Subject: Low processor cooler for our new rack server

Hello,

We build servers one rack unit high, and the next model has too little air moving past its processor. We need a low processor cooler with a fan of its own, about 20,000 a year. It's a mid-priced product: cost matters, but a cool processor matters more.

It must carry 150 W continuously with 35 °C air at its intake, and keep the processor's lid at 85 °C or below. Most servers lie flat, but some hang on edge. The warm air should leave on one side, towards the chassis vents.

There are 31 mm between the processor's lid and the inside of the chassis cover, and the intake gap has to come out of that. In plan you have 105 x 105 mm, centred on the socket. Please stay under 450 g, as the board carries it.

The socket is LGA 1700. Our backplate has four M3 threaded standoffs on a 78 mm square, ending 3.3 mm above the board. The processor package is 37.5 x 45 mm, and its lid lies 6.5 to 7.5 mm above the board. Over that whole range the cooler must press with 150 to 350 N, however hard the fitter tightens. The contact face must be flat within 0.05 mm.

Power comes from a keyed four-pin fan header at 2.54 mm pitch: 12 V, up to 2.5 A, with speed control and a tachometer line. The header may be anywhere within 100 mm of the socket's centre.

Technicians swap coolers in the opened server with a cross-head driver, and no loose parts may drop onto the board. A thumb pressing 50 N on the casing must not stop the fan. Servers also travel unheated in winter, so freezing at −10 °C mustn't harm the cooler.

Regards,
Server hardware purchasing

# The design

**Sharing out 31 mm**

Everything competes for height: the contact with the lid, a heat spreader, fins, a fan, and the gap through which the fan breathes. First I decide where the fan goes.

A blower beside the fins would allow taller fins. In 105 mm it gets about half the plan, though, so its wheel can't be much over 40 mm. Stacked on the fins, the blower can have a 62 mm wheel. To reach the same tip speed, the small wheel must turn at 8,700 · 62/40 = 13,500 rpm, which is hard on bearings. I stack.

From the lid outward the heights are: chamber shell 5.2, its flat plate 0.8, fins 7.6, a sheet cover 0.6, blower housing 12.5 and inlet plate 1.2. That makes 27.9 mm and leaves 3.1 mm to breathe through. Fins 2.4 mm taller would leave 0.7 mm, which would choke the inlet.

**Getting 150 W out to the edges**

The lid is small and the fins spread over a cross of 84.6 x 92 mm, so heat must spread sideways. A solid copper base 5 mm thick weighs 9.32 · 9.4 · 0.5 cm³ · 8.9 = 390 g. The fins add about 80 g, and the limit is passed before there is a fan. A 2 mm plate is light enough, but from a 40 mm disc to a 106 mm disc that sheds heat evenly it drops about 150 · 0.54/(2π · 390 · 0.002) = 17 K. I choose a flat vapour chamber: water boils over the lid and condenses wherever the fins are cooler.

Both plates are 0.8 mm copper, which brazes well and suits water. One stays flat for the fins. The other is pressed in two steps: a field 1.5 mm deep inside, then a pedestal 3 mm deeper. The pedestal's contact face is about 49 mm square and covers the whole package.

The chamber is under vacuum. An unsupported 53.4 mm square of 0.8 mm plate would see about 0.31 · 0.1 · (53.4/0.8)² = 138 MPa, and annealed copper yields near 60. Sixteen pillars on a 12 mm grid cut the span, and the same sum gives 7 MPa. On average each carries 14 N of clamp load and 14 N of air pressure, 1.4 MPa on its 5 mm section. They are porous bronze, so they also lead water back. Seventeen dimples in the flat plate prop the field round the pedestal.

The wicks are sintered copper mesh, 0.4 mm thick on the hot side and 0.2 mm on the cold. Mesh 200 has an effective pore radius near 0.064 mm and pulls 2 · 0.0635/0.0000635 = 2,000 Pa. On edge, the 82 mm of wick costs 975 · 9.81 · 0.082 = 780 Pa, and I estimate 250 Pa of flow loss at 150 W. That leaves margin in any position.

I charge 2.6 g of water. The pores hold about 2.75 ml, so no pool should lie free to freeze. That is only 6% to spare on an estimate, so the wicks' uptake must be weighed before the charge is fixed.

**One way through the fins**

The fins are 0.2 mm copper at 1.5 mm pitch: a long stack of 43, and a short stack of 8 on each side, between the mounting screws. That gives 56 channels, 1.3 mm wide, with 0.076 m² in the air stream.

The wheel draws air in through a 47 mm inlet and throws it into a scroll that grows 4.8 mm each quarter turn. A window in the cover leads the air into the channels at one end. The fins' own end folds shut that end, so the air must run to the other. The window has side arms, and ducts in the housing feed the short stacks.

I estimate 6.3 l/s, which carries 7.3 W/K. The motor's 26 W warms the air by 3.6 K, and the fins should come to 0.24 K/W. The vapour then sits at 35 + 3.6 + 150 · 0.24 = 75 °C. That leaves 10 K for the grease and the wick.

**Pressing without crushing**

Plain screws won't do: an M3 at 0.6 N·m pulls about 0.6/(0.2 · 0.003) = 1,000 N, against 350 N allowed for all four. So each screw has a shoulder that lands on the standoff, and a spring that sets the force. The spring is 1.1 mm wire, 8 mm across, with 3.7 active coils, and gives 12 N/mm. It is squeezed 1.6 mm at rest and a further 2.6 mm when the shoulder seats: 4.2 · 12 = 50 N a screw, about 200 N in all. At 3.9 mm of travel the screw would meet its bush, and the spring is then still 1.1 mm from solid.

A clip behind each bush keeps the screw captive. The steel bushes spread the spring's force over the soft copper. The cover and housing leave the four corners open, so a driver reaches the heads past the blower.

**Making it at 20,000 a year**

This volume pays for press tools, a casting die and a mould. The chamber plates are stamped, the fins are folded and zipped from strip, and the cover is 0.6 mm steel from a progressive die. The housing is die-cast aluminium with 2° of draft. It holds the motor true, takes tapped threads and carries heat from the driver board, which lies on a thermal pad. The wheel is moulded in glass-filled PBT. Twelve light ribs centre it on the rotor, and epoxy holds it.

I buy the motor, mounting screws, clips, small screws, plug and grease.

The joints run in falling order of temperature, so that none undoes the one before:

1. Sinter the wicks and pillars at 800 °C.
2. Braze the rim and fill tube at 750 °C. Leak test, evacuate, charge, pinch and weld the tube.
3. Solder on fins, side rails and bushes with tin-bismuth, in a fixture, because the water's pressure would bulge the hot chamber.
4. Skim 0.1 mm off the contact face, after all the heat that could warp it.
5. Fit springs, screws and clips.
6. Build the blower: pad, board, motor, wheel, inlet plate, lead. Screw the cover on from the fin side, with its heads sunk flush.
7. Set blower and cover over the fins, and drive four side screws into the rails. Fit the plug and print the grease.

**Against the brief**

- *Heat, 150 W with the lid at 85 °C or below:* to be tested. I expect vapour near 75 °C, so grease and wick may take 10 K. The airflow is the weakest number: under the chassis cover the air enters through π · 47 · 3.1 = 458 mm², at about 14 m/s, and that costs some 110 Pa.
- *On edge:* to be tested. The wick sums above leave a margin.
- *Warm air on one side:* met for the long stack. Air from the short stacks passes round two of the screws in open corners, where some could spread sideways. So the cover's side flanges run on past these screws to the outlet end, and a smoke test must show what still escapes where the driver goes in.
- *Height 31 mm:* met, 27.9 mm.
- *Plan 105 x 105 mm:* met, 95 x 94 mm.
- *Mass 450 g:* met, about 400 g: chamber 145, fins and rails 100, cover 40, blower 90, screws, springs, bushes and lead 25.
- *Force 150 to 350 N:* not yet shown at the low end. Over the lid's range it is 4 · 12 · 3.7 = 178 N to 4 · 12 · 4.7 = 226 N, but 178 · 0.9 = 160 N if the springs' rate is a tenth low. The last 10 N allow 10/(4 · 10.8) = 0.2 mm for all errors of length. These must be added up, and the springs bought to a set force at their clamped length.
- *Flat within 0.05 mm:* to be measured after the skim.
- *Header:* met when running, 26.4/12 = 2.2 A of 2.5, with a keyed 2.54 mm plug and wires for speed control and tachometer. The driver board must also hold the starting current below 2.5 A, which isn't worked out yet. A common desktop header of 1 to 1.5 A would not do.
- *Header within 100 mm:* met. The free lead is 250 mm, and the way round the back to the far side takes about 240. Round the front, past the warm outlet, it takes about 190, and a header off the far front corner is reached that way too.
- *Driver only, nothing loose:* met, as clips hold the four cross-head screws captive. Fresh grease is needed each time.
- *Thumb, 50 N:* to be tested. I estimate that the inlet plate gives 0.5 mm, and the blades are 0.7 mm away. A much harder push would rub.
- *Freezing:* to be tested. Ice takes 9% more room than water, so a little may grow out of the pores into the vapour space.
- *Cost:* not costed. Tools and piece price must be worked out before release.

Three more risks stay open. The clamped chamber works near its limit: I estimate 55 MPa at 240 N against a yield of 60. Springs of 19 N/mm, squeezed 0.5 mm at rest, would press with 4 · 19 · 3.6 = 274 N on the highest lid, and could bring it to 63. So I chose 12 N/mm and 1.6 mm, which give 226 N and 55 · 226/240 = 52 MPa, or 249 N and 57 MPa if the rate is a tenth high. They press the grease less, which may cost a little heat flow, so the heat test must be run with them. There is more stress in the skin at the corners of the pedestal's foot and of the reliefs, so a chamber clamped at the highest lid must show no lasting dent. That stress has to be calculated first, and if it passes the yield, the evaporator plate must be thicker. The load depends on the standoffs. If they end below 2.5 mm and the lid is at its highest, the screw meets its bush first, and the driver's torque then loads the processor. And bronze pillars in water need a life test for gas.

design.py (build123d, millimetres) builds the pieces and their assembly, and ends with product, the parts list, where each made piece names the folder of its shop programs. Its other words: bodies: what moves as one, the first standing still; joins: how the copies of a body hold; joints: a tree, each at 0 in the pose drawn; stops: copies that meet at the end of a range; springs: their two ends; cables: drawn only; order: each copy with the way it comes from, and how far; show: about six seconds of the product at work; stands: false if it is held, hung or bolted down; mounted: what a wall, door or bench holds; set: formed after fitting; hosted: borne by the machine named in part_of; part_of: the larger machine; yearly: how many are made in a year; spec: the ratings, loads, sizes and flows of such a product; tools: tool points with their payload.

FILE: design.py
"""1U active vapour chamber heat sink for an LGA 1700 socket, lying on its blower with the contact face up."""
from math import cos, radians, sin, tan

from build123d import *


# Vapour chamber; its heights count from the seam between the plates
SOCKET_PITCH = 78  # LGA 1700 mounting square
PLATE_X, PLATE_Y, PLATE_R, PLATE_T = 93.2, 94, 4, 0.8
FIELD, FIELD_H, FIELD_R = 85.6, 1.5, 2.5  # across the inside foot of its wall
RELIEF, RELIEF_R = 31.4, 5  # from the centre to the corner reliefs
PEDESTAL, PEDESTAL_H, PEDESTAL_R = 53.4, 3, 3.5
SKIM = 0.1  # comes off the contact face last, once the chamber is sealed and soldered
WALL_LEAN, FIELD_BEND, PEDESTAL_BEND = 35, 0.5, 0.8
RECESS_X, RECESS_W, NOTCH_X, NOTCH_W, NOTCH_R = 35.4, 33, 39.8, 26, 1.5  # these guard the fill tube
CHANNEL_W, CHANNEL_FLARE, MANDREL = 3.3, 0.3, (1.4, 0.7)  # the channel is as long round as the tube
TUBE_D, TUBE_WALL, TUBE_END = 2.5, 0.4, 46.6
TUBE_TAIL, PINCH_T, BEAD_D = 20, 0.35, 0.9  # the tail for the vacuum head is cut off
GREASE, GREASE_T = 40, 0.2
MESH = "woven copper mesh 200, wire 0.05, sintered from plies of 0.1, 65% pores of 0.08"
HOT_WICK_T, COLD_WICK_T, WICK_INSET = 0.4, 0.2, 1.6  # the inset keeps them from the rim's filler
PILLAR_D, PILLAR_PITCH, PILLAR_NIP = 5, 12, 0.04
PILLAR_H = FIELD_H + PEDESTAL_H - HOT_WICK_T - COLD_WICK_T + 2 * PILLAR_NIP
PILLARS = [(i * PILLAR_PITCH, j * PILLAR_PITCH) for i in (-1.5, -0.5, 0.5, 1.5) for j in (-1.5, -0.5, 0.5, 1.5)]
DIMPLE_D, DIMPLE_H, DIMPLE_ROW, WICK_HOLE = 2.5, FIELD_H - HOT_WICK_T, 34.5, 4.9
DIMPLES = [spot for i in range(-2, 3) for spot in
           ((i * PILLAR_PITCH, DIMPLE_ROW), (i * PILLAR_PITCH, -DIMPLE_ROW), (-DIMPLE_ROW, i * PILLAR_PITCH))]
DIMPLES += [(DIMPLE_ROW, i * PILLAR_PITCH) for i in (-2, 2)]
CORNERS = [(i * SOCKET_PITCH / 2, j * SOCKET_PITCH / 2) for i in (-1, 1) for j in (-1, 1)]

# Fins, rails and cover
FIN_T, FIN_PITCH, FIN_H = 0.2, 1.5, 7.6
MAIN_FINS, MAIN_L, SIDE_FINS, SIDE_L = 43, 92, 8, 63
FIN_LOCK = 2
RAIL_W, RAIL_H, RAIL_L, RAIL_PLAY, SIDE_SCREW_PITCH = 3.5, 6, 62, 0.1, 44
COVER_X, COVER_Y, COVER_T, COVER_ARM, COVER_R, FLANGE_H = 95, 93, 0.6, 64.5, 1.5, 9.7
FLANGE_LIP = 3  # carries the flanges on past the front screws to the outlet, clear of the springs
WINDOW, WINDOW_R = [(41.8, 13.5), (41.8, 22.5), (30, 29.5), (23, 42.5)], 1.5  # half of the opening from the blower into all fin channels
SCREW_D, SCREW_CORE, SCREW_CLEAR = 2.5, 2.05, 3.1  # M2.5
WAFER_L, WAFER_D, WAFER_H, WAFER_SEAT_D = 4, 4.5, 0.7, 5  # the side screws' heads lie flush
SUNK_L, SUNK_D, SINK_D, SINK_HOLE = 5, 4, 4.1, 3.2  # the blower's countersunk screws

# Sprung screws
BUSH_D, BUSH_BORE, BUSH_PROUD, BUSH_FLANGE_D, BUSH_FLANGE_T, BUSH_HOLE = 5.5, 4.2, 3, 8.4, 0.8, 5.6
SPRING_D, SPRING_WIRE, SPRING_COILS, SPRING_FITTED, SPRING_FREE = 8, 1.1, 3.7, 11.3, 12.9  # 12 N/mm
HEAD_D, HEAD_H, STEP_D, SHANK_D, SHOULDER_L, THREAD_D, THREAD_L = 7.6, 1.8, 5.4, 4, 2.5, 3, 6.2  # M3 for the backplate
CLIP_D, CLIP_GROOVE, CLIP_T = 7, 3.2, 0.6  # DIN 6799 3.2
CPU_H, STANDOFF_H = 7, 3.3  # over the host's board: the LGA 1700 lid (+-0.5), and the M3 standoffs that its backplate must have
FULL_TRAVEL = 3.9  # to the bush

# Blower; the housing's depths count from its rim
HOUSING_H, HOUSING_WALL, FLOOR_T, DRAFT, HOUSING_R = 12.5, 1.5, 1.2, 2, 3
HOUSING_SIDE, HOUSING_FRONT, HOUSING_BACK = 33, -44.2, 45.5
FRONT_SLANT, FRONT_R = ((-24, -40.6), (12, HOUSING_FRONT)), 150
LOBE_AT, LOBE_R, PRY_X, PRY_W, PRY_H = (32.3, -27), 8, 22.5, 2, 0.8
SCROLL_R, SCROLL_STEP, TONGUE_Y = 33.4, 4.8, 12  # the scroll grows a step each quarter
HOOD = [(37, 27), (HOUSING_SIDE, 35), (HOUSING_SIDE, HOUSING_BACK), (-HOUSING_SIDE, HOUSING_BACK)]
LEDGE = [(-46, -31.5), (-30, -31.5), (-30, TONGUE_Y), (43.3, TONGUE_Y), (43.3, 31.5), (-46, 31.5)]  # takes three mounts, the lead and the ducts to the side fins
LEDGE_H, DUCT_H, SHUT_OFF, ROOT_R = 4.5, 3, 5, 0.5
MOUNTS, MOUNT_D = [(32.3, -26), (40, 28), (-39, -28), (-42.5, 28)], 6.6
CORE_D, CORE_H = 3.4, 3.5  # cored holes thin the bosses
LID_SCREWS, BOSS_R, TAP_DEPTH, DRILL_DEPTH = [(-23.8, -39), (29, -40.2), (29.3, 41.8), (-29.3, 41.8)], 3.6, 5, 6.5
LID_T, LID_INSET, INLET_D = 1.2, 0.7, 47
SEAT_D, SEAT_H, SPIGOT_D, SPIGOT_PLAY, SPIGOT_L = 11.5, 3.8, 8, 0.03, 4.8
STATOR_D, STATOR_H, ROTOR_D, ROTOR_H, MAGNET_BORE, SHAFT_D = 22, 5.2, 28, 7, 22.6, 3
PINS, PIN_D, PIN_PROUD, SOLDER_HOLE = [(-4.5, -9.3), (4.5, -9.3)], 0.8, 0.8, 5  # the winding's ends, soldered through the floor
IMPELLER_D, IMPELLER_H, IMPELLER_T, HUB_HOLE, WEB_R, TIP_GAP = 62, 10.8, 1, 6, 19.5, 0.7
RIBS, RIB_D, RIB_GRIP, BOND_GAP = 12, 1, 0.04, 0.1  # the ribs only centre the thin hub on the rotor; epoxy between them holds it
BLADES, BLADE_T, BLADE_IN_R, BLADE_SWEEP, BLADE_DRAFT, BLADE_ROOT_R = 37, 0.9, 22.8, 6, 0.6, 0.25
LIP_R, LIP_T, LIP_H = 17, 0.8, 1.2  # holds the balancing putty
BOARD_D, BOARD_BORE, BOARD_T, PAD_T, PIN_HOLE = 37, 11.7, 0.8, 0.5, 1.2
PEG_AT, PEG_D, PEG_HOLE = (-10.8, 10.8), 2, 2.3  # the motor's seat centres the board, and this peg keys it
MOTOR_TURN = 25  # of board, motor and lead about the fan's axis
LEAD_X, LEAD_PITCH, LEAD_D, LEAD_SLOT = -16, 2, 1.2, 9  # 22 AWG, thin wall
CUSHION_X, CUSHION_L, CUSHION_W, CUSHION_T, LEAD_GRIP = -46.4, 4.6, 8.2, 1.5, 0.3  # the cover presses the wires into it
FILM_X, FILM_L, FILM_W, FILM_T = -30.2, 22.4, 14, 0.125
JOINT_FILM_X, JOINT_FILM_L = LEAD_X - 0.4, 4  # over the wires' bare ends
LEAD_LOOP = [(-59, -13, 90), (-59, 42, 90), (-48, 53, 0), (14, 53, 0), (22, 61, 90), (14, 69, 180)]  # x, y and heading of the free lead, 250 long
PLUG, PLUG_PITCH, PLUG_AT = (10.7, 12.8, 4.9), 2.54, (-62, 69)  # 4-pin PWM fan plug

# Levels above the floor
Z_RIM = LID_T
Z_COVER = Z_RIM + HOUSING_H
Z_FLOOR = Z_COVER - FLOOR_T
Z_BOARD = Z_FLOOR - PAD_T
Z_CUSHION = Z_COVER - LEAD_D + LEAD_GRIP - CUSHION_T
Z_STATOR = Z_FLOOR - SEAT_H
Z_IMPELLER = Z_FLOOR - TIP_GAP - IMPELLER_H
Z_FINS = Z_COVER + COVER_T + FIN_H
Z_SEAM = Z_FINS + PLATE_T
Z_CONTACT = Z_SEAM + FIELD_H + PEDESTAL_H + PLATE_T - SKIM
Z_SIDE_SCREW = Z_FINS - RAIL_H / 2
Z_SPRING = Z_FINS - BUSH_FLANGE_T - SPRING_FITTED
Z_CLIP = Z_SEAM + PLATE_T + BUSH_PROUD
SCREW_REACH = Z_CLIP + SHOULDER_L + THREAD_L - Z_SPRING
CLAMP_TRAVEL = round(Z_CONTACT + CPU_H - STANDOFF_H - Z_CLIP - SHOULDER_L, 1)  # until the shoulder seats on the standoff, at 50 N a screw

UP = (Align.CENTER, Align.CENTER, Align.MIN)
DOWN = (Align.CENTER, Align.CENTER, Align.MAX)
TURNED = Rot(0, 0, MOTOR_TURN)


def corners(sketch):
    """The vertices at which the outline turns sharply."""
    edges = sketch.edges()
    ways = lambda v: [e.tangent_at(t) for e in edges for t in (0, 1) if (e @ t - v.center()).length < 1e-4]
    return [v for v in sketch.vertices() if ways(v)[0].cross(ways(v)[1]).length > 0.01]


def span(x0, y0, x1, y1, mode=Mode.ADD):
    """A rectangle from corner to corner."""
    with Locations(((x0 + x1) / 2, (y0 + y1) / 2)):
        Rectangle(x1 - x0, y1 - y0, mode=mode)


def drafted(plan, height, angle):
    """A prism that narrows upward by the angle."""
    with BuildPart() as prism:
        extrude(plan, height, dir=(0, 0, 1))
        draft([f for f in prism.faces() if abs(f.normal_at().Z) < 0.01], Plane.XY, angle)
    return prism.part


def emboss(top_d, height, thickness):
    """Raises a flat-topped cone from a sheet whose upper face is at z = 0: what it adds, and the hollow under it."""
    cone = Solid.make_cone(top_d / 2 + height, top_d / 2, height)
    return cone, Pos(0, 0, -thickness) * cone


def field_outline(grow=0.0, channel=False):
    """The vapour room in plan, with or without the fill tube's channel."""
    with BuildSketch() as plan:
        Rectangle(FIELD, FIELD)
        with GridLocations(2 * RELIEF + PLATE_Y, 2 * RELIEF + PLATE_Y, 2, 2):
            RectangleRounded(PLATE_Y, PLATE_Y, RELIEF_R, mode=Mode.SUBTRACT)
        span(RECESS_X, -RECESS_W / 2, FIELD, RECESS_W / 2, Mode.SUBTRACT)
        fillet(corners(plan), FIELD_R)
        if channel:
            with Locations((NOTCH_X, 0)):
                SlotOverall(4 * CHANNEL_W, CHANNEL_W)
            fillet(corners(plan), NOTCH_R)
        if grow:
            offset(amount=grow)
    return plan.sketch


def plate_outline():
    with BuildSketch() as plan:
        RectangleRounded(PLATE_X, PLATE_Y, PLATE_R)
        span(NOTCH_X, -NOTCH_W / 2, PLATE_X, NOTCH_W / 2, Mode.SUBTRACT)
        fillet(corners(plan), NOTCH_R)
    return plan.sketch


def chamber_form(skin, field=True):
    """All that lies under the evaporator's inner face, grown by skin."""
    grow = skin * tan(radians(90 - WALL_LEAN) / 2)
    with BuildSketch() as pedestal:
        RectangleRounded(PEDESTAL + 2 * grow, PEDESTAL + 2 * grow, PEDESTAL_R + grow)
    steps = [(field_outline(grow, channel=True), 0, FIELD_H, FIELD_BEND), (pedestal.sketch, FIELD_H, PEDESTAL_H, PEDESTAL_BEND)]
    with BuildPart() as form:
        with Locations((0, 0, skin if field else skin + FIELD_H)):
            Box(1.4 * PLATE_Y, 1.4 * PLATE_Y, 20, align=DOWN)
        for outline, foot, height, bend in steps if field else steps[1:]:
            extrude(Pos(0, 0, foot + skin) * outline, height, dir=(0, 0, 1), taper=WALL_LEAN)
            level = lambda z: form.faces().filter_by(Plane.XY).filter_by_position(Axis.Z, z + skin - 0.01, z + skin + 0.01)[0]
            fillet(level(foot + height).edges(), bend + skin)
            fillet(level(foot).inner_wires().edges(), bend + PLATE_T - skin)
    return form.part


def make_evaporator_plate():
    with BuildPart() as plate:
        add(chamber_form(PLATE_T))
        add(chamber_form(0), mode=Mode.SUBTRACT)
        extrude(plate_outline(), Z_CONTACT - Z_SEAM, dir=(0, 0, 1), mode=Mode.INTERSECT)
        with Locations(*CORNERS):
            Hole(BUSH_HOLE / 2)
    return plate.part


def make_condenser_plate():
    """Its dimples locate the wick, and prop the field round the pedestal."""
    dimple, hollow = emboss(DIMPLE_D, DIMPLE_H, PLATE_T)
    with BuildPart() as plate:
        with BuildSketch():
            add(plate_outline())
            with Locations(*CORNERS):
                Circle(BUSH_HOLE / 2, mode=Mode.SUBTRACT)
        extrude(amount=-PLATE_T)
        with Locations(*DIMPLES):
            add(dimple)
            add(hollow, mode=Mode.SUBTRACT)
    return plate.part


def make_condenser_wick():  # porous MESH, drawn without its pores
    with BuildPart() as wick:
        with BuildSketch():
            add(field_outline(-WICK_INSET))
            with Locations(*DIMPLES):
                Circle(WICK_HOLE / 2, mode=Mode.SUBTRACT)
        extrude(amount=COLD_WICK_T)
    return wick.part


def make_evaporator_wick():  # porous MESH, pressed to line the pedestal
    with BuildPart() as wick:
        add(chamber_form(0, field=False))
        add(chamber_form(-HOT_WICK_T, field=False), mode=Mode.SUBTRACT)
        extrude(field_outline(-WICK_INSET), 10, dir=(0, 0, 1), mode=Mode.INTERSECT)
    return wick.part


def make_pillar():
    """Porous. It leads the water from wick to wick, and bears the pedestal's load through both, so it can't stand clear of them."""
    with BuildPart() as pillar:
        Cylinder(PILLAR_D / 2, PILLAR_H, align=UP)
    return pillar.part


def make_fill_tube():
    """Coined on a mandrel to its channel's section, and open in the furnace. Over 2.6 g of water in vacuum, less than the wicks hold,
    it is pinched to a cold weld; the tail is cut off, and the tip is TIG welded to a bead."""
    r, bore, flat, tip = TUBE_D / 2, TUBE_D / 2 - TUBE_WALL, 0.75 * TUBE_D, TUBE_END - BEAD_D / 2
    swell, neck = NOTCH_X + r, TUBE_END - 1.2 * TUBE_D
    outside = [(NOTCH_X, FIELD_H / 2, 0.8 * r, 0.45 * FIELD_H), (swell, r, r, r), (neck, r, r, r), (tip - BEAD_D, r, flat, PINCH_T / 2), (tip, r, flat, PINCH_T / 2)]
    inside = [(NOTCH_X, FIELD_H / 2, MANDREL[0] / 2, MANDREL[1] / 2), (swell, r, bore, bore), (neck, r, bore, bore), (neck + 1, r, bore, 0.1)]
    mouth = Plane.YZ.offset(NOTCH_X)
    channel = mouth.to_local_coords(section(chamber_form(0), mouth))
    with BuildPart() as tube:
        with BuildSketch(mouth):
            span(-CHANNEL_W / 2 - CHANNEL_FLARE, 0, CHANNEL_W / 2 + CHANNEL_FLARE, FIELD_H)
            add(channel, mode=Mode.INTERSECT)
            with Locations((0, FIELD_H / 2)):
                Ellipse(MANDREL[0] / 2, MANDREL[1] / 2, mode=Mode.SUBTRACT)
        extrude(amount=NOTCH_X - RECESS_X, dir=(-1, 0, 0))
        for sections, mode in ((outside, Mode.ADD), (inside, Mode.SUBTRACT)):
            for x, z, half_width, half_height in sections:
                with BuildSketch(Plane.YZ.offset(x)), Locations((0, z)):
                    Ellipse(half_width, half_height)
            loft(ruled=True, mode=mode)
        with Locations((tip, 0, r)):
            Cylinder(BEAD_D / 2, 2 * (flat + PINCH_T), rotation=(90, 0, 0))
        fillet(tube.edges(Select.LAST).filter_by(GeomType.CIRCLE).filter_by(lambda edge: edge.is_closed), PINCH_T / 2)
    return tube.part


def make_grease():
    with BuildPart() as grease:
        with BuildSketch():
            RectangleRounded(GREASE, GREASE, 1)
        extrude(amount=GREASE_T)
    return grease.part


def make_fins(count, length):
    """Zipper fins, folded at the foot, at the outlet's top edge and across the back end, which they shut."""
    end, stack = length / 2, (count - 1) * FIN_PITCH + FIN_T
    with BuildPart() as fins:
        with BuildSketch(*[Plane.XY.offset(i * FIN_PITCH) for i in range(count)]):
            span(-end, 0, end, FIN_H)
        extrude(amount=FIN_T)
        with BuildSketch():
            span(-end, 0, end, FIN_T)
            span(-end, FIN_H - FIN_T, FIN_LOCK - end, FIN_H)
            span(end - FIN_T, 0, end, FIN_H)
        extrude(amount=stack)
    return fins.part


def make_main_fins():
    return make_fins(MAIN_FINS, MAIN_L)


def make_side_fins():
    return make_fins(SIDE_FINS, SIDE_L)


def make_rail():
    with BuildPart() as rail:
        Box(RAIL_W, RAIL_L, RAIL_H)
        with Locations(Plane.YZ), GridLocations(SIDE_SCREW_PITCH, 0, 2, 1):
            Hole(SCREW_D / 2)
    return rail.part


def cover_outline(width):
    with BuildSketch() as plan:
        Rectangle(width, COVER_ARM)
        Rectangle(COVER_ARM, COVER_Y)
        span(-width / 2, -MAIN_L / 2, FLANGE_LIP - COVER_X / 2, 0)
        span(COVER_X / 2 - FLANGE_LIP, -MAIN_L / 2, width / 2, 0)
        fillet(corners(plan), COVER_R)
    return plan.sketch


def window():
    with BuildSketch() as plan:
        Polygon(*WINDOW, *[(-x, y) for x, y in WINDOW[::-1]], align=None)
        Circle(IMPELLER_D / 2, mode=Mode.SUBTRACT)
        fillet(plan.vertices(), WINDOW_R)
    return plan.sketch


def make_cover():
    """Only the screws' seats meet the rails, and their slopes lead the flanges on."""
    seat, hollow = emboss(WAFER_SEAT_D, WAFER_H, COVER_T)
    with BuildPart() as cover:
        Box(COVER_X, COVER_Y, FLANGE_H, align=UP)
        fillet(cover.edges().filter_by(Axis.Y).group_by(Axis.Z)[0], 2 * COVER_T)
        offset(amount=-COVER_T, openings=[cover.faces().sort_by(Axis.Z)[-1], *cover.faces().filter_by(Axis.Y)])
        extrude(cover_outline(COVER_X + 2 * FLANGE_H), FLANGE_H, dir=(0, 0, 1), mode=Mode.INTERSECT)
        fillet(cover.edges().filter_by(Axis.X).group_by(Axis.Z)[-1], COVER_R)
        extrude(window(), COVER_T, dir=(0, 0, 1), mode=Mode.SUBTRACT)
        with Locations(Plane.XY.offset(COVER_T)), Locations(*MOUNTS):
            CounterSinkHole(SINK_HOLE / 2, SINK_D / 2, COVER_T, 90)
        with Locations(*side_screws(COVER_X / 2 - COVER_T, Z_SIDE_SCREW - Z_COVER)):
            add(seat)
            add(hollow, mode=Mode.SUBTRACT)
            Cylinder(SCREW_CLEAR / 2, WAFER_H, align=UP, mode=Mode.SUBTRACT)
    return cover.part


def side_screws(x, z):
    """Four places on the flanges, facing inward."""
    return [Location((i * x, j * SIDE_SCREW_PITCH / 2, z), (0, -90 * i, 0)) for i in (-1, 1) for j in (-1, 1)]


def cross_recess(z, width, depth):
    """Cuts a screw head's cross into the face that looks down at z."""
    with BuildSketch(Plane.XY.offset(z)) as cross:
        Rectangle(width, width / 4)
        Rectangle(width / 4, width)
    return extrude(cross.sketch, depth, dir=(0, 0, 1), mode=Mode.PRIVATE)


def make_wafer_screw():
    with BuildPart() as screw:
        Cylinder(WAFER_D / 2, WAFER_H, align=DOWN)
        fillet(screw.edges().sort_by(Axis.Z)[0], WAFER_H / 2)
        Cylinder(SCREW_D / 2, WAFER_L, align=UP)
        add(cross_recess(-WAFER_H, 2.2, 1.2), mode=Mode.SUBTRACT)
    return screw.part


def make_sunk_screw():
    with BuildPart() as screw:
        Cone(SUNK_D / 2, SCREW_D / 2, (SUNK_D - SCREW_D) / 2, align=UP)
        Cylinder(SCREW_D / 2, SUNK_L, align=UP)
        add(cross_recess(0, 2.2, 1.2), mode=Mode.SUBTRACT)
    return screw.part


def make_mounting_screw():
    with BuildPart() as screw:
        Cylinder(HEAD_D / 2, HEAD_H, align=DOWN)
        fillet(screw.edges().sort_by(Axis.Z)[0], 0.6)
        Cylinder(STEP_D / 2, SPRING_FITTED - FULL_TRAVEL, align=UP)
        Cylinder(SHANK_D / 2, SCREW_REACH - THREAD_L, align=UP)
        Cylinder(THREAD_D / 2, SCREW_REACH, align=UP)
        chamfer(screw.edges().sort_by(Axis.Z)[-1], 0.4)
        with BuildSketch(Plane.XY.offset(Z_CLIP - Z_SPRING)):
            Circle(SHANK_D)
            Circle(CLIP_GROOVE / 2, mode=Mode.SUBTRACT)
        extrude(amount=CLIP_T + 0.05, mode=Mode.SUBTRACT)
        add(cross_recess(-HEAD_H, 4.4, 2.4), mode=Mode.SUBTRACT)
    return screw.part


def make_clip():
    with BuildPart() as clip:
        with BuildSketch():
            Circle(CLIP_D / 2)
            Circle(CLIP_GROOVE / 2, mode=Mode.SUBTRACT)
            span(0, -0.42 * CLIP_GROOVE, CLIP_D, 0.42 * CLIP_GROOVE, Mode.SUBTRACT)
        extrude(amount=CLIP_T)
    return clip.part


def make_spring():
    with BuildPart() as spring:
        Cylinder(SPRING_D / 2, SPRING_FITTED, align=UP)
        Hole(SPRING_D / 2 - SPRING_WIRE)
    return spring.part


def make_bush():
    """Guides the screw, and seats its spring and clip clear of the soft copper."""
    with BuildPart() as bush:
        Cylinder(BUSH_FLANGE_D / 2, BUSH_FLANGE_T, align=DOWN)
        Cylinder(BUSH_D / 2, 2 * PLATE_T + BUSH_PROUD, align=UP)
        chamfer(bush.edges().sort_by(Axis.Z)[-1], 0.2)
        Hole(BUSH_BORE / 2)
    return bush.part

def scroll(grow=0.0):
    """A spiral of four quarter circles, from the tongue round to the hood."""
    with BuildSketch() as plan:
        with BuildLine() as spiral:
            point, way = Vector(SCROLL_STEP / 2, SCROLL_R + grow - SCROLL_STEP / 2), Vector(1, 0)
            start = point
            for quarter in range(4):
                arc = JernArc(point, way, SCROLL_R + grow + quarter * SCROLL_STEP, -90)
                point, way = arc @ 1, arc % 1
            Line(point, start)
        make_face()
        span(2 * HOUSING_WALL - HOUSING_SIDE, SCROLL_R, HOUSING_SIDE, 2 * SCROLL_R, Mode.SUBTRACT)  # the hood takes over
    return plan.sketch


def hood(front, inset=0.0):
    """The back of the housing, over the window."""
    with BuildSketch() as plan:
        Polygon((HOOD[0][0], front - inset), *HOOD, (-HOUSING_SIDE, front - inset), align=None)
        if inset:
            offset(amount=-inset, kind=Kind.INTERSECTION)
    return plan.sketch

def housing_outline():
    with BuildSketch() as plan:
        add([scroll(HOUSING_WALL), hood(0)])
        Polygon(*FRONT_SLANT, (HOUSING_SIDE, HOUSING_FRONT), (HOUSING_SIDE, 0), (-HOUSING_SIDE, 0), align=None)
        fillet(plan.vertices().sort_by_distance((*FRONT_SLANT[1], 0))[0], FRONT_R)
        with Locations(LOBE_AT):
            Circle(LOBE_R)
        with Locations(LID_SCREWS[0]):
            Circle(BOSS_R)
        fillet(corners(plan), HOUSING_R)
    return plan.sketch


def make_casting():
    depth = HOUSING_H - FLOOR_T
    with BuildSketch() as room:
        add([scroll(), hood(TONGUE_Y, HOUSING_WALL)])
        with Locations(*LID_SCREWS[2:]):
            Circle(BOSS_R, mode=Mode.SUBTRACT)
        fillet(corners(room), 1)
    with BuildSketch() as pocket:
        span(FRONT_SLANT[1][0], HOUSING_FRONT + HOUSING_WALL, HOUSING_SIDE - HOUSING_WALL, LOBE_AT[1] + LOBE_R / 2)
        with Locations(LOBE_AT):
            Circle(LOBE_R - HOUSING_WALL)
        add(scroll(HOUSING_WALL), mode=Mode.SUBTRACT)
        with Locations(LID_SCREWS[1]):
            Circle(BOSS_R, mode=Mode.SUBTRACT)
        fillet(corners(pocket), 1)
    with BuildSketch() as ledge:
        Polygon(*LEDGE, align=None)
        fillet(ledge.vertices(), HOUSING_R)
    with BuildPart() as casting:
        add(drafted(housing_outline(), HOUSING_H, -DRAFT))
        add(Pos(0, 0, HOUSING_H - LEDGE_H) * drafted(ledge.sketch, LEDGE_H, -DRAFT))
        under = casting.edges().filter_by_position(Axis.Z, HOUSING_H - LEDGE_H - 0.01, HOUSING_H - LEDGE_H + 0.01)
        fillet(under.filter_by(lambda edge: edge.is_interior), ROOT_R)
        add(drafted(room.sketch, depth, DRAFT), mode=Mode.SUBTRACT)
        add(drafted(pocket.sketch, depth, DRAFT), mode=Mode.SUBTRACT)
        for spot, diameter, height in (((0, 0), SEAT_D, SEAT_H), (TURNED * Pos(PEG_AT), PEG_D, PAD_T + BOARD_T), (MOUNTS[0], MOUNT_D, LEDGE_H - FLOOR_T)):
            with BuildSketch(Plane.XY.offset(depth)), Locations(spot):
                Circle(diameter / 2)
            extrude(amount=-height, taper=DRAFT)
        fillet(casting.edges().filter_by_position(Axis.Z, depth - 0.01, depth + 0.01), ROOT_R)
        with BuildSketch(), Locations((PRY_X, HOUSING_FRONT)):
            Rectangle(PRY_W, 4 * HOUSING_WALL)
        extrude(amount=PRY_H, taper=DRAFT, mode=Mode.SUBTRACT)
        add(floor_openings(), mode=Mode.SUBTRACT)
    return casting.part


def floor_openings():
    """The outlet window with its ducts under the walls, the lead's slot and groove, the holes for the soldering iron, and the cored holes."""
    back = Plane.XY.offset(HOUSING_H)
    with BuildPart() as openings:
        extrude(back * window(), -DUCT_H, dir=(0, 0, 1), taper=SHUT_OFF)
        fillet(openings.edges().group_by(Axis.Z)[0], ROOT_R)
        with BuildSketch(back), Locations(TURNED * Pos(LEAD_X + LEAD_PITCH, 0)):
            RectangleRounded(HOUSING_BACK, LEAD_SLOT, 1, align=(Align.MAX, Align.CENTER))
        extrude(amount=Z_CUSHION - Z_COVER, taper=SHUT_OFF)
        with BuildSketch(back), Locations(TURNED), Locations(*PINS):
            Circle(SOLDER_HOLE / 2)
        extrude(amount=-FLOOR_T, taper=SHUT_OFF)
        with BuildSketch(back), Locations(*LID_SCREWS):
            Circle(CORE_D / 2)
        extrude(amount=-CORE_H, taper=DRAFT)
        with BuildSketch(back):
            Circle(SPIGOT_D / 2 - 0.3)
        extrude(amount=-FLOOR_T - SEAT_H, taper=DRAFT)
    return openings.part


def make_housing():
    with BuildPart() as housing:
        add(make_casting())
        Hole(SPIGOT_D / 2)
        with Locations(Plane.XY.offset(HOUSING_H)), Locations(*MOUNTS):
            CounterSinkHole(SCREW_D / 2, SINK_HOLE / 2, LEDGE_H + 1, 90)
        with Locations(*LID_SCREWS):
            Cylinder(SCREW_D / 2, TAP_DEPTH, align=UP, mode=Mode.SUBTRACT)
            Cylinder(SCREW_CORE / 2, DRILL_DEPTH, align=UP, mode=Mode.SUBTRACT)
    return housing.part


def make_inlet_plate():
    with BuildPart() as plate:
        with BuildSketch():
            add(housing_outline())
            offset(amount=-LID_INSET)
            Circle(INLET_D / 2, mode=Mode.SUBTRACT)
        extrude(amount=LID_T)
        with Locations(*[Location(spot, (180, 0, 0)) for spot in LID_SCREWS]):
            CounterSinkHole(SINK_HOLE / 2, SINK_D / 2, LID_T, 90)
    return plate.part


def impeller_section():
    """Hub cap, hub, web over the board with its lip, and back plate: (r, z) on the inlet's side, then on the motor's."""
    bore, tip, t = ROTOR_D / 2 + BOND_GAP, IMPELLER_D / 2, IMPELLER_T
    web, back = ROTOR_H + t - 0.2, IMPELLER_H
    lip = [(LIP_R, web - t), (LIP_R, web - t - LIP_H), (LIP_R + LIP_T, web - t - LIP_H), (LIP_R + LIP_T, web - t)]
    inlet = [(0, 0), (bore + t, 0), (bore + 1.2 * t, web - t), *lip, (WEB_R + t / 2, web - t), (BLADE_IN_R - t / 2, back - t), (tip, back - t)]
    motor = [(tip, back), (BLADE_IN_R - t, back), (WEB_R, web), (bore, web), (bore, t), (0, t)]
    return inlet, motor


def make_impeller(hole=True):
    inlet, motor = impeller_section()
    root, top, reach = IMPELLER_H - IMPELLER_T, Z_RIM + TIP_GAP - Z_IMPELLER, IMPELLER_D / 2 - BLADE_T
    with BuildPart() as blade:  # curved forward, toward the scroll's wide end
        for z in (top, root):
            with BuildSketch(Plane.XY.offset(z)):
                with BuildLine(mode=Mode.PRIVATE):
                    camber = SagittaArc((BLADE_IN_R + BLADE_T / 2, 0), (reach * cos(radians(BLADE_SWEEP)), -reach * sin(radians(BLADE_SWEEP))), 1)
                SlotArc(camber, BLADE_T + 2 * (z - top) * tan(radians(BLADE_DRAFT)))
        loft(ruled=True)
    with BuildPart() as impeller:
        with BuildSketch(Plane.XZ) as section:
            Polygon(*inlet, *motor, align=None)
            fillet([section.vertices().sort_by_distance((*inside, 0))[0] for inside in (inlet[2], inlet[3], inlet[6], motor[2], motor[4])], BLADE_ROOT_R)
        revolve(axis=Axis.Z)
        with PolarLocations(0, BLADES):
            add(blade.part)
        back_plate = impeller.faces().filter_by_position(Axis.Z, root - 0.01, root + 0.01).filter_by(Plane.XY)[0]
        fillet(back_plate.inner_wires().edges(), BLADE_ROOT_R)
        with PolarLocations((ROTOR_D - RIB_GRIP + RIB_D) / 2, RIBS):
            Cylinder(RIB_D / 2, ROTOR_H, align=UP)
        if hole:
            Hole(HUB_HOLE / 2)
    return impeller.part


def make_motor_stator():
    """Bearing tube with two ball bearings, wound stator and the winding's two pins."""
    with BuildPart() as stator:
        Cylinder(STATOR_D / 2, STATOR_H, align=DOWN)
        Cylinder((SPIGOT_D - SPIGOT_PLAY) / 2, SPIGOT_L, align=UP)
        chamfer(stator.edges().sort_by(Axis.Z)[-1], 0.3)
        Hole(SHAFT_D / 2 + 0.02)
        with Locations(*PINS):
            Cylinder(PIN_D / 2, Z_BOARD + PIN_PROUD - Z_STATOR, align=UP)
    return stator.part


def make_motor_rotor():
    """Steel cup, four-pole ring magnet and shaft."""
    with BuildPart() as rotor:
        Cylinder(ROTOR_D / 2, ROTOR_H, align=UP)
        chamfer(rotor.edges().sort_by(Axis.Z)[0], 0.3)
        with Locations((0, 0, 0.8)):
            Cylinder(MAGNET_BORE / 2, ROTOR_H, align=UP, mode=Mode.SUBTRACT)
        Cylinder(SHAFT_D / 2, IMPELLER_H, align=UP)
    return rotor.part


def make_board():
    with BuildPart() as board:
        with BuildSketch():
            Circle(BOARD_D / 2)
            Circle(BOARD_BORE / 2, mode=Mode.SUBTRACT)
            for (x, y), diameter in (*[(pin, PIN_HOLE) for pin in PINS], (PEG_AT, PEG_HOLE)):
                with Locations((x, -y)):  # it lies face down
                    Circle(diameter / 2, mode=Mode.SUBTRACT)
        extrude(amount=BOARD_T)
    return board.part


def make_board_pad():
    """Sticks the board flat on the housing's floor, insulates it and leads its heat away."""
    with BuildPart() as pad:
        with BuildSketch() as plan:
            Circle(BOARD_D / 2)
            span(-BOARD_D, -LEAD_SLOT / 2, LEAD_X + LEAD_PITCH, LEAD_SLOT / 2, Mode.SUBTRACT)
            fillet(corners(plan), 1)
            for spots, diameter in (([(0, 0)], SEAT_D + 3 * ROOT_R), ([PEG_AT], PEG_D + 3 * ROOT_R), (PINS, SOLDER_HOLE - 1)):
                with Locations(*spots):
                    Circle(diameter / 2, mode=Mode.SUBTRACT)
        extrude(amount=PAD_T)
    return pad.part


def make_lead_cushion():
    """Grips the wires against the flat cover, and keeps them off the casting's edges."""
    with BuildPart() as cushion:
        with BuildSketch():
            RectangleRounded(CUSHION_L, CUSHION_W, 1)
        extrude(amount=CUSHION_T)
    return cushion.part


def make_lead_film():
    """Covers the lead's slot, so that the wires can't sag into the impeller."""
    with BuildPart() as film:
        with BuildSketch():
            RectangleRounded(FILM_L, FILM_W, 1)
        extrude(amount=FILM_T)
    return film.part


def make_joint_film():
    """Keeps the wires' bare ends off the steel cover."""
    with BuildPart() as film:
        with BuildSketch():
            RectangleRounded(JOINT_FILM_L, CUSHION_W, 1)
        extrude(amount=FILM_T)
    return film.part


def make_plug():
    with BuildPart() as plug:
        Box(*PLUG, align=UP)
        with Locations((PLUG_PITCH / 2, 0, PLUG[2])), GridLocations(3 * PLUG_PITCH - 0.8, 0, 2, 1):
            Box(0.8, PLUG[1], 0.9, align=UP)  # the key's ribs
        with Locations((0, PLUG[1] / 2, PLUG[2] / 2)), GridLocations(PLUG_PITCH, 0, 4, 1):
            Box(1.2, PLUG[1], 1.2, mode=Mode.SUBTRACT)
    return plug.part


MAIN_X = ((MAIN_FINS - 1) * FIN_PITCH + FIN_T) / 2
SIDE_X = (SIDE_FINS - 1) * FIN_PITCH + FIN_T
RAIL_X = COVER_X / 2 - COVER_T - WAFER_H - RAIL_PLAY - RAIL_W / 2
SUNK = (SINK_D - SUNK_D) / 2

if __name__ == "__main__":
    hanging = lambda x: Location(Plane((x, 0, Z_FINS), x_dir=(0, 1, 0), z_dir=(1, 0, 0))) * Rot(180, 0, 0)
    pillar, side_fins, rail, wafer_screw, sunk_screw = make_pillar(), make_side_fins(), make_rail(), make_wafer_screw(), make_sunk_screw()
    bush, spring, screw, clip = make_bush(), make_spring(), make_mounting_screw(), make_clip()
    assembly = Compound(children=[
        Location((0, 0, Z_SEAM)) * make_condenser_plate(),  # Condenser plate-1
        Location((0, 0, Z_SEAM)) * make_evaporator_plate(),  # Evaporator plate-1
        Location((0, 0, Z_SEAM)) * make_condenser_wick(),  # Condenser wick-1
        Location((0, 0, Z_SEAM)) * make_evaporator_wick(),  # Evaporator wick-1
        *[Location((x, y, Z_SEAM + COLD_WICK_T - PILLAR_NIP)) * pillar for x, y in PILLARS],  # Pillar
        Location((0, 0, Z_SEAM)) * make_fill_tube(),  # Fill tube-1
        Location((0, 0, Z_CONTACT)) * make_grease(),  # Grease-1
        hanging(MAIN_X) * make_main_fins(),  # Main fins-1
        *[hanging(x) * side_fins for x in (-MAIN_X, MAIN_X + SIDE_X)],  # Side fins
        *[Location((x, 0, Z_SIDE_SCREW)) * rail for x in (-RAIL_X, RAIL_X)],  # Rail
        *[Location((x, y, Z_FINS)) * bush for x, y in CORNERS],  # Bush
        *[Location((x, y, Z_SPRING)) * spring for x, y in CORNERS],  # Spring
        *[Location((x, y, Z_SPRING)) * screw for x, y in CORNERS],  # Mounting screw
        *[Location((x, y, Z_CLIP), (0, 0, 90 + 90 * x / abs(x))) * clip for x, y in CORNERS],  # Clip
        Location((0, 0, Z_COVER)) * make_cover(),  # Cover-1
        *[place * wafer_screw for place in side_screws(COVER_X / 2 - WAFER_H, Z_SIDE_SCREW)],  # Cover screw
        Location((0, 0, Z_RIM)) * make_housing(),  # Blower housing-1
        *[Location((x, y, Z_COVER + COVER_T - SUNK), (180, 0, 0)) * sunk_screw for x, y in MOUNTS],  # Housing screw
        TURNED * Location((0, 0, Z_BOARD)) * make_board_pad(),  # Thermal pad-1
        TURNED * Location((FILM_X, 0, Z_FLOOR - FILM_T)) * make_lead_film(),  # Lead film-1
        TURNED * Location((JOINT_FILM_X, 0, Z_COVER - FILM_T)) * make_joint_film(),  # Joint film-1
        TURNED * Location((CUSHION_X, 0, Z_CUSHION)) * make_lead_cushion(),  # Lead cushion-1
        TURNED * Location((0, 0, Z_BOARD), (180, 0, 0)) * make_board(),  # Driver board-1
        TURNED * Location((0, 0, Z_STATOR)) * make_motor_stator(),  # Motor stator-1
        Location((0, 0, Z_IMPELLER + IMPELLER_T)) * make_motor_rotor(),  # Motor rotor-1
        Location((0, 0, Z_IMPELLER)) * make_impeller(),  # Impeller-1
        Location((0, 0, 0)) * make_inlet_plate(),  # Inlet plate-1
        *[Location((x, y, SUNK)) * sunk_screw for x, y in LID_SCREWS],  # Inlet screw
        Location((*PLUG_AT, 0), (0, 0, 90)) * make_plug(),  # Plug-1
    ])


def copies(name, count):
    return [f"{name}-{i + 1}" for i in range(count)]


def made(folder, material, finish):
    return {"folder": folder, "material": material, "finish": finish}


def small_screw(name, length):
    return {"bought": f"{name} M2.5x{length}, cross recess, thread lock", "material": "steel", "finish": "nickel", "grams": 0.2,
            "threads": [{"male": True, "d": SCREW_D, "pitch": 0.45, "from": [0, 0, 0], "to": [0, 0, length]}]}


def wire(i, colour):
    """One of the lead's wires: ground, 12 V, tachometer, PWM. Its stripped end is bent before it is soldered in."""
    def point(place, pitch=LEAD_PITCH):
        return ["frame", list((place * Pos(0, (i - 1.5) * pitch)).position), list(Plane(place).x_dir)]

    z = Z_COVER - LEAD_D / 2
    start = ["frame", list((TURNED * Pos(LEAD_X, (1.5 - i) * LEAD_PITCH, Z_BOARD)).position), [0, 0, 1]]
    groove = [point(TURNED * Location((x, 0, z - dip), 180)) for x, dip in ((LEAD_X - 1.5, FILM_T), (LEAD_X - JOINT_FILM_L, 0), (CUSHION_X - CUSHION_L, 0))]
    loop = [point(Location((x, y, LEAD_D / 2 if n else z - 3), heading)) for n, (x, y, heading) in enumerate(LEAD_LOOP)]
    plug = point(Location((PLUG_AT[0] + PLUG[1] / 2, PLUG_AT[1], PLUG[2] / 2), 180), PLUG_PITCH)
    return {"d": LEAD_D, "finish": f"{colour} plastic", "through": [start, *groove, *loop, plug]}


WICKS = ["Condenser wick-1", "Evaporator wick-1"]
WICK_PILLARS = copies("Pillar", len(PILLARS))
FINS = ["Main fins-1", *copies("Side fins", 2)]
MOTOR = "blower fan motor 12 V 26.4 W 8700 rpm 26.25 CFM 880 Pa, two ball bearings"  # flow and pressure are the whole blower's
ABOVE, BELOW = [0, 0, 1], [0, 0, -1]

product = {
    "name": "1U active vapour chamber heat sink",
    "yearly": 20000,
    "part_of": "1U server",
    "stands": False,  # in service it is screwed to the socket's backplate
    "mounted": copies("Mounting screw", 4),
    "pieces": {
        "Condenser plate": made("condenser_plate", "copper", "copper"),
        "Evaporator plate": made("evaporator_plate", "copper", "copper"),
        "Condenser wick": {**made("condenser_wick", "copper", "copper"), "stock": MESH},
        "Evaporator wick": {**made("evaporator_wick", "copper", "copper"), "stock": MESH},
        "Pillar": made("pillar", "sintered bronze", "sintered bronze"),
        "Fill tube": {**made("fill_tube", "copper", "copper"), "set": True},
        "Main fins": made("main_fins", "copper", "copper"),
        "Side fins": made("side_fins", "copper", "copper"),
        "Rail": made("rail", "copper", "copper"),
        "Bush": made("bush", "cold-heading steel C10C", "nickel"),
        "Spring": made("spring", "spring steel", "nickel"),
        "Cover": made("cover", "steel DC01", "nickel"),
        "Blower housing": made("housing", "aluminium A380", "black paint"),
        "Inlet plate": made("inlet_plate", "aluminium 5052-H32", "aluminium"),
        "Impeller": made("impeller", "PBT-GF30 V0", "black plastic"),
        "Driver board": made("board", "FR4", "green"),
        "Thermal pad": made("board_pad", "silicone", "grey rubber"),
        "Lead film": made("lead_film", "PC V0", "black plastic"),
        "Joint film": made("joint_film", "PC V0", "black plastic"),
        "Lead cushion": made("lead_cushion", "silicone", "black rubber"),
        "Mounting screw": {"bought": "captive shoulder screw M3, cross recess", "material": "steel", "finish": "nickel", "grams": 3, "hosted": True,
                           "threads": [{"male": True, "d": THREAD_D, "pitch": 0.5, "from": [0, 0, SCREW_REACH - THREAD_L], "to": [0, 0, SCREW_REACH]}]},
        "Clip": {"bought": "DIN6799 3.2", "finish": "nickel"},
        "Cover screw": small_screw("wafer head screw", WAFER_L),
        "Housing screw": small_screw("small head countersunk screw", SUNK_L),
        "Inlet screw": small_screw("small head countersunk screw", SUNK_L),
        "Motor stator": {"bought": MOTOR, "material": "steel", "finish": "copper", "grams": 11},
        "Motor rotor": {"bought": MOTOR, "material": "steel", "finish": "zinc steel", "grams": 9},
        "Plug": {"bought": "4-pin PWM fan plug 2.54 mm, keyed", "material": "PA6", "finish": "white plastic", "grams": 1},
        "Grease": {"bought": "thermal grease, printed 40 x 40 x 0.2", "material": "silicone", "finish": "#7d7f80 plastic", "grams": 0.8},
    },
    "bodies": {
        "frame": ["Condenser plate-1"],
        "rotor": ["Motor rotor-1", "Impeller-1"],
        **{f"screw {i}": [f"Mounting screw-{i}", f"Clip-{i}"] for i in range(1, 5)},
    },
    "joins": [
        ["Condenser plate-1", "Evaporator plate-1", "braze"],  # at 750 C; silver-phosphorus-copper filler lies only in the rim and round the tube
        *[[plate, "Fill tube-1", "braze"] for plate in ("Condenser plate-1", "Evaporator plate-1")],
        *[[f"{side} plate-1", f"{side} wick-1", "braze"] for side in ("Condenser", "Evaporator")],  # sintered on at 800 C under a weight, with no filler
        ["Condenser plate-1", "Evaporator wick-1", "braze"],  # the dimples' tops, sintered likewise
        *[[wick, pillar, "braze"] for wick in WICKS for pillar in WICK_PILLARS],  # sintered likewise
        *[["Condenser plate-1", copy, "solder"] for copy in (*FINS, *copies("Rail", 2), *copies("Bush", 4))],  # tin-bismuth, in a fixture that stops bulging and pins the rails by their holes
        ["Evaporator plate-1", "Grease-1", "glue"],  # a paste that only clings
        ["Blower housing-1", "Motor stator-1", "glue"],  # retaining compound, so that no press bears on the bearings
        *[["Thermal pad-1", copy, "glue"] for copy in ("Blower housing-1", "Driver board-1")],  # self-adhesive on both faces
        *[["Blower housing-1", copy, "glue"] for copy in ("Lead film-1", "Lead cushion-1")],  # self-adhesive; the cushion on both faces, so the wires stay put
        ["Cover-1", "Joint film-1", "glue"],  # self-adhesive
        ["Motor stator-1", "Driver board-1", "solder"],
        *[["Motor rotor-1", "Impeller-1", how] for how in ("press", "glue")],
    ],
    "joints": [
        {"name": "fan", "type": "hinge", "on": "frame", "moves": "rotor", "at": [0, 0, Z_STATOR], "axis": BELOW},
        *[{"name": f"clamp {i}", "type": "slide", "on": "frame", "moves": f"screw {i}", "at": [x, y, Z_SEAM], "axis": ABOVE, "range": [0, FULL_TRAVEL]}
          for i, (x, y) in enumerate(CORNERS, 1)],  # each screw also turns, and the backplate's thread draws it along
    ],
    "stops": [{"joint": f"clamp {i}", "at": at, "between": [f"{copy}-{i}", f"Bush-{i}"]}
              for i in range(1, 5) for at, copy in ((0, "Clip"), (FULL_TRAVEL, "Mounting screw"))],

    "springs": [{"copy": f"Spring-{i}", "from": [f"screw {i}", [x, y, Z_SPRING]], "to": ["frame", [x, y, Z_SPRING + SPRING_FITTED]]}
                for i, (x, y) in enumerate(CORNERS, 1)],
    "cables": [wire(i, colour) for i, colour in enumerate(("black", "yellow", "green", "blue"))],

    "order": [
        {"group": "hot half", "steps": [{"put": ["Evaporator plate-1"]}, {"put": ["Evaporator wick-1"], "from": BELOW, "travel": 15}]},  # sintered
        {"group": "cold half", "steps": [
            {"put": ["Condenser plate-1"]},
            *[{"put": put, "from": ABOVE, "travel": 15} for put in (["Condenser wick-1"], WICK_PILLARS)]]},  # sintered, with the pillars in a graphite template
        {"group": "chamber", "steps": [
            {"put": ["@cold half"]},
            *[{"put": put, "from": ABOVE, "travel": 15} for put in (["Fill tube-1"], ["@hot half"])]]},  # brazed under a weight, on pins through the corner holes
        {"put": ["@chamber"]},  # leak tested, charged with water and sealed; the water is no piece
        *[{"put": put, "from": BELOW, "travel": 40} for put in (FINS[:1], FINS[1:], copies("Rail", 2), copies("Bush", 4))],  # soldered; only then is the contact face skimmed
        *[{"put": put, "from": BELOW, "travel": 40} for put in (copies("Spring", 4), copies("Mounting screw", 4))],
        {"put": ["Clip-1", "Clip-2"], "from": [-1, 0, 0], "travel": 15},
        {"put": ["Clip-3", "Clip-4"], "from": [1, 0, 0], "travel": 15},
        {"group": "lined cover", "steps": [{"put": ["Cover-1"]}, {"put": ["Joint film-1"], "from": BELOW, "travel": 15}]},
        {"group": "blower", "steps": [
            {"put": ["Blower housing-1"]},
            *[{"put": [copy], "from": BELOW, "travel": 25} for copy in ("Thermal pad-1", "Driver board-1", "Lead film-1")],  # each is pressed down in the open housing
            {"put": ["Motor stator-1", "Motor rotor-1"], "from": BELOW, "travel": 25},  # bonded on its seat; then its pins are soldered, free of strain
            {"put": ["Impeller-1"], "from": BELOW, "travel": 25},  # with the shaft's end on an anvil; then run, and balanced to G6.3 with putty
            *[{"put": put, "from": BELOW, "travel": 25} for put in (["Inlet plate-1"], copies("Inlet screw", 4))],
            *[{"put": put, "from": ABOVE, "travel": 25} for put in (["Lead cushion-1"], ["@lined cover"], copies("Housing screw", 4))]]},  # over the lead in its groove
        {"put": ["@blower"], "from": BELOW, "travel": 40},
        {"put": ["Cover screw-1", "Cover screw-2"], "from": [-1, 0, 0], "travel": 10},
        {"put": ["Cover screw-3", "Cover screw-4"], "from": [1, 0, 0], "travel": 10},
        {"put": ["Plug-1"], "from": ABOVE, "travel": 40},  # the lead's crimped contacts click into it
        {"put": ["Grease-1"], "from": ABOVE, "travel": 15},
    ],
    "show": [
        {"move": {"clamp 1": CLAMP_TRAVEL, "clamp 4": CLAMP_TRAVEL}, "seconds": 1},
        {"move": {"clamp 2": CLAMP_TRAVEL, "clamp 3": CLAMP_TRAVEL}, "seconds": 1},
        {"move": {"fan": 2160}, "seconds": 3, "steady": True},
        {"move": {f"clamp {i}": 0 for i in range(1, 5)}, "seconds": 1},
    ],
    "spec": {
        "grams": 400, "volts": 12, "watts": 26.4, "rpm": 8700, "celsius": [-10, 65],
        "hot": dict.fromkeys(WICKS, 75),
        "mates": [["Condenser plate-1", "holes 78"], ["Mounting screw-1", "M3"]],  # into a backplate whose standoffs end STANDOFF_H over the board
        "swap": {"pull": BELOW, "grip": "Cover-1", "tools": True, "undo": copies("Mounting screw", 4)},
        "air": {"in": BELOW, "watts": 150, "rise": 20},
        "flows": [{"of": "air", "bar": 0.009, "in": [INLET_D / 2 - 4, 0, Z_RIM + 1], "out": [FIN_PITCH / 2, 1 - MAIN_L / 2, Z_FINS - FIN_H / 2]}],
        "loads": [{"on": "Evaporator plate-1", "newtons": 226, "way": BELOW, "at": [0, 0, Z_CONTACT]}],  # with the lid at its highest
    },
}
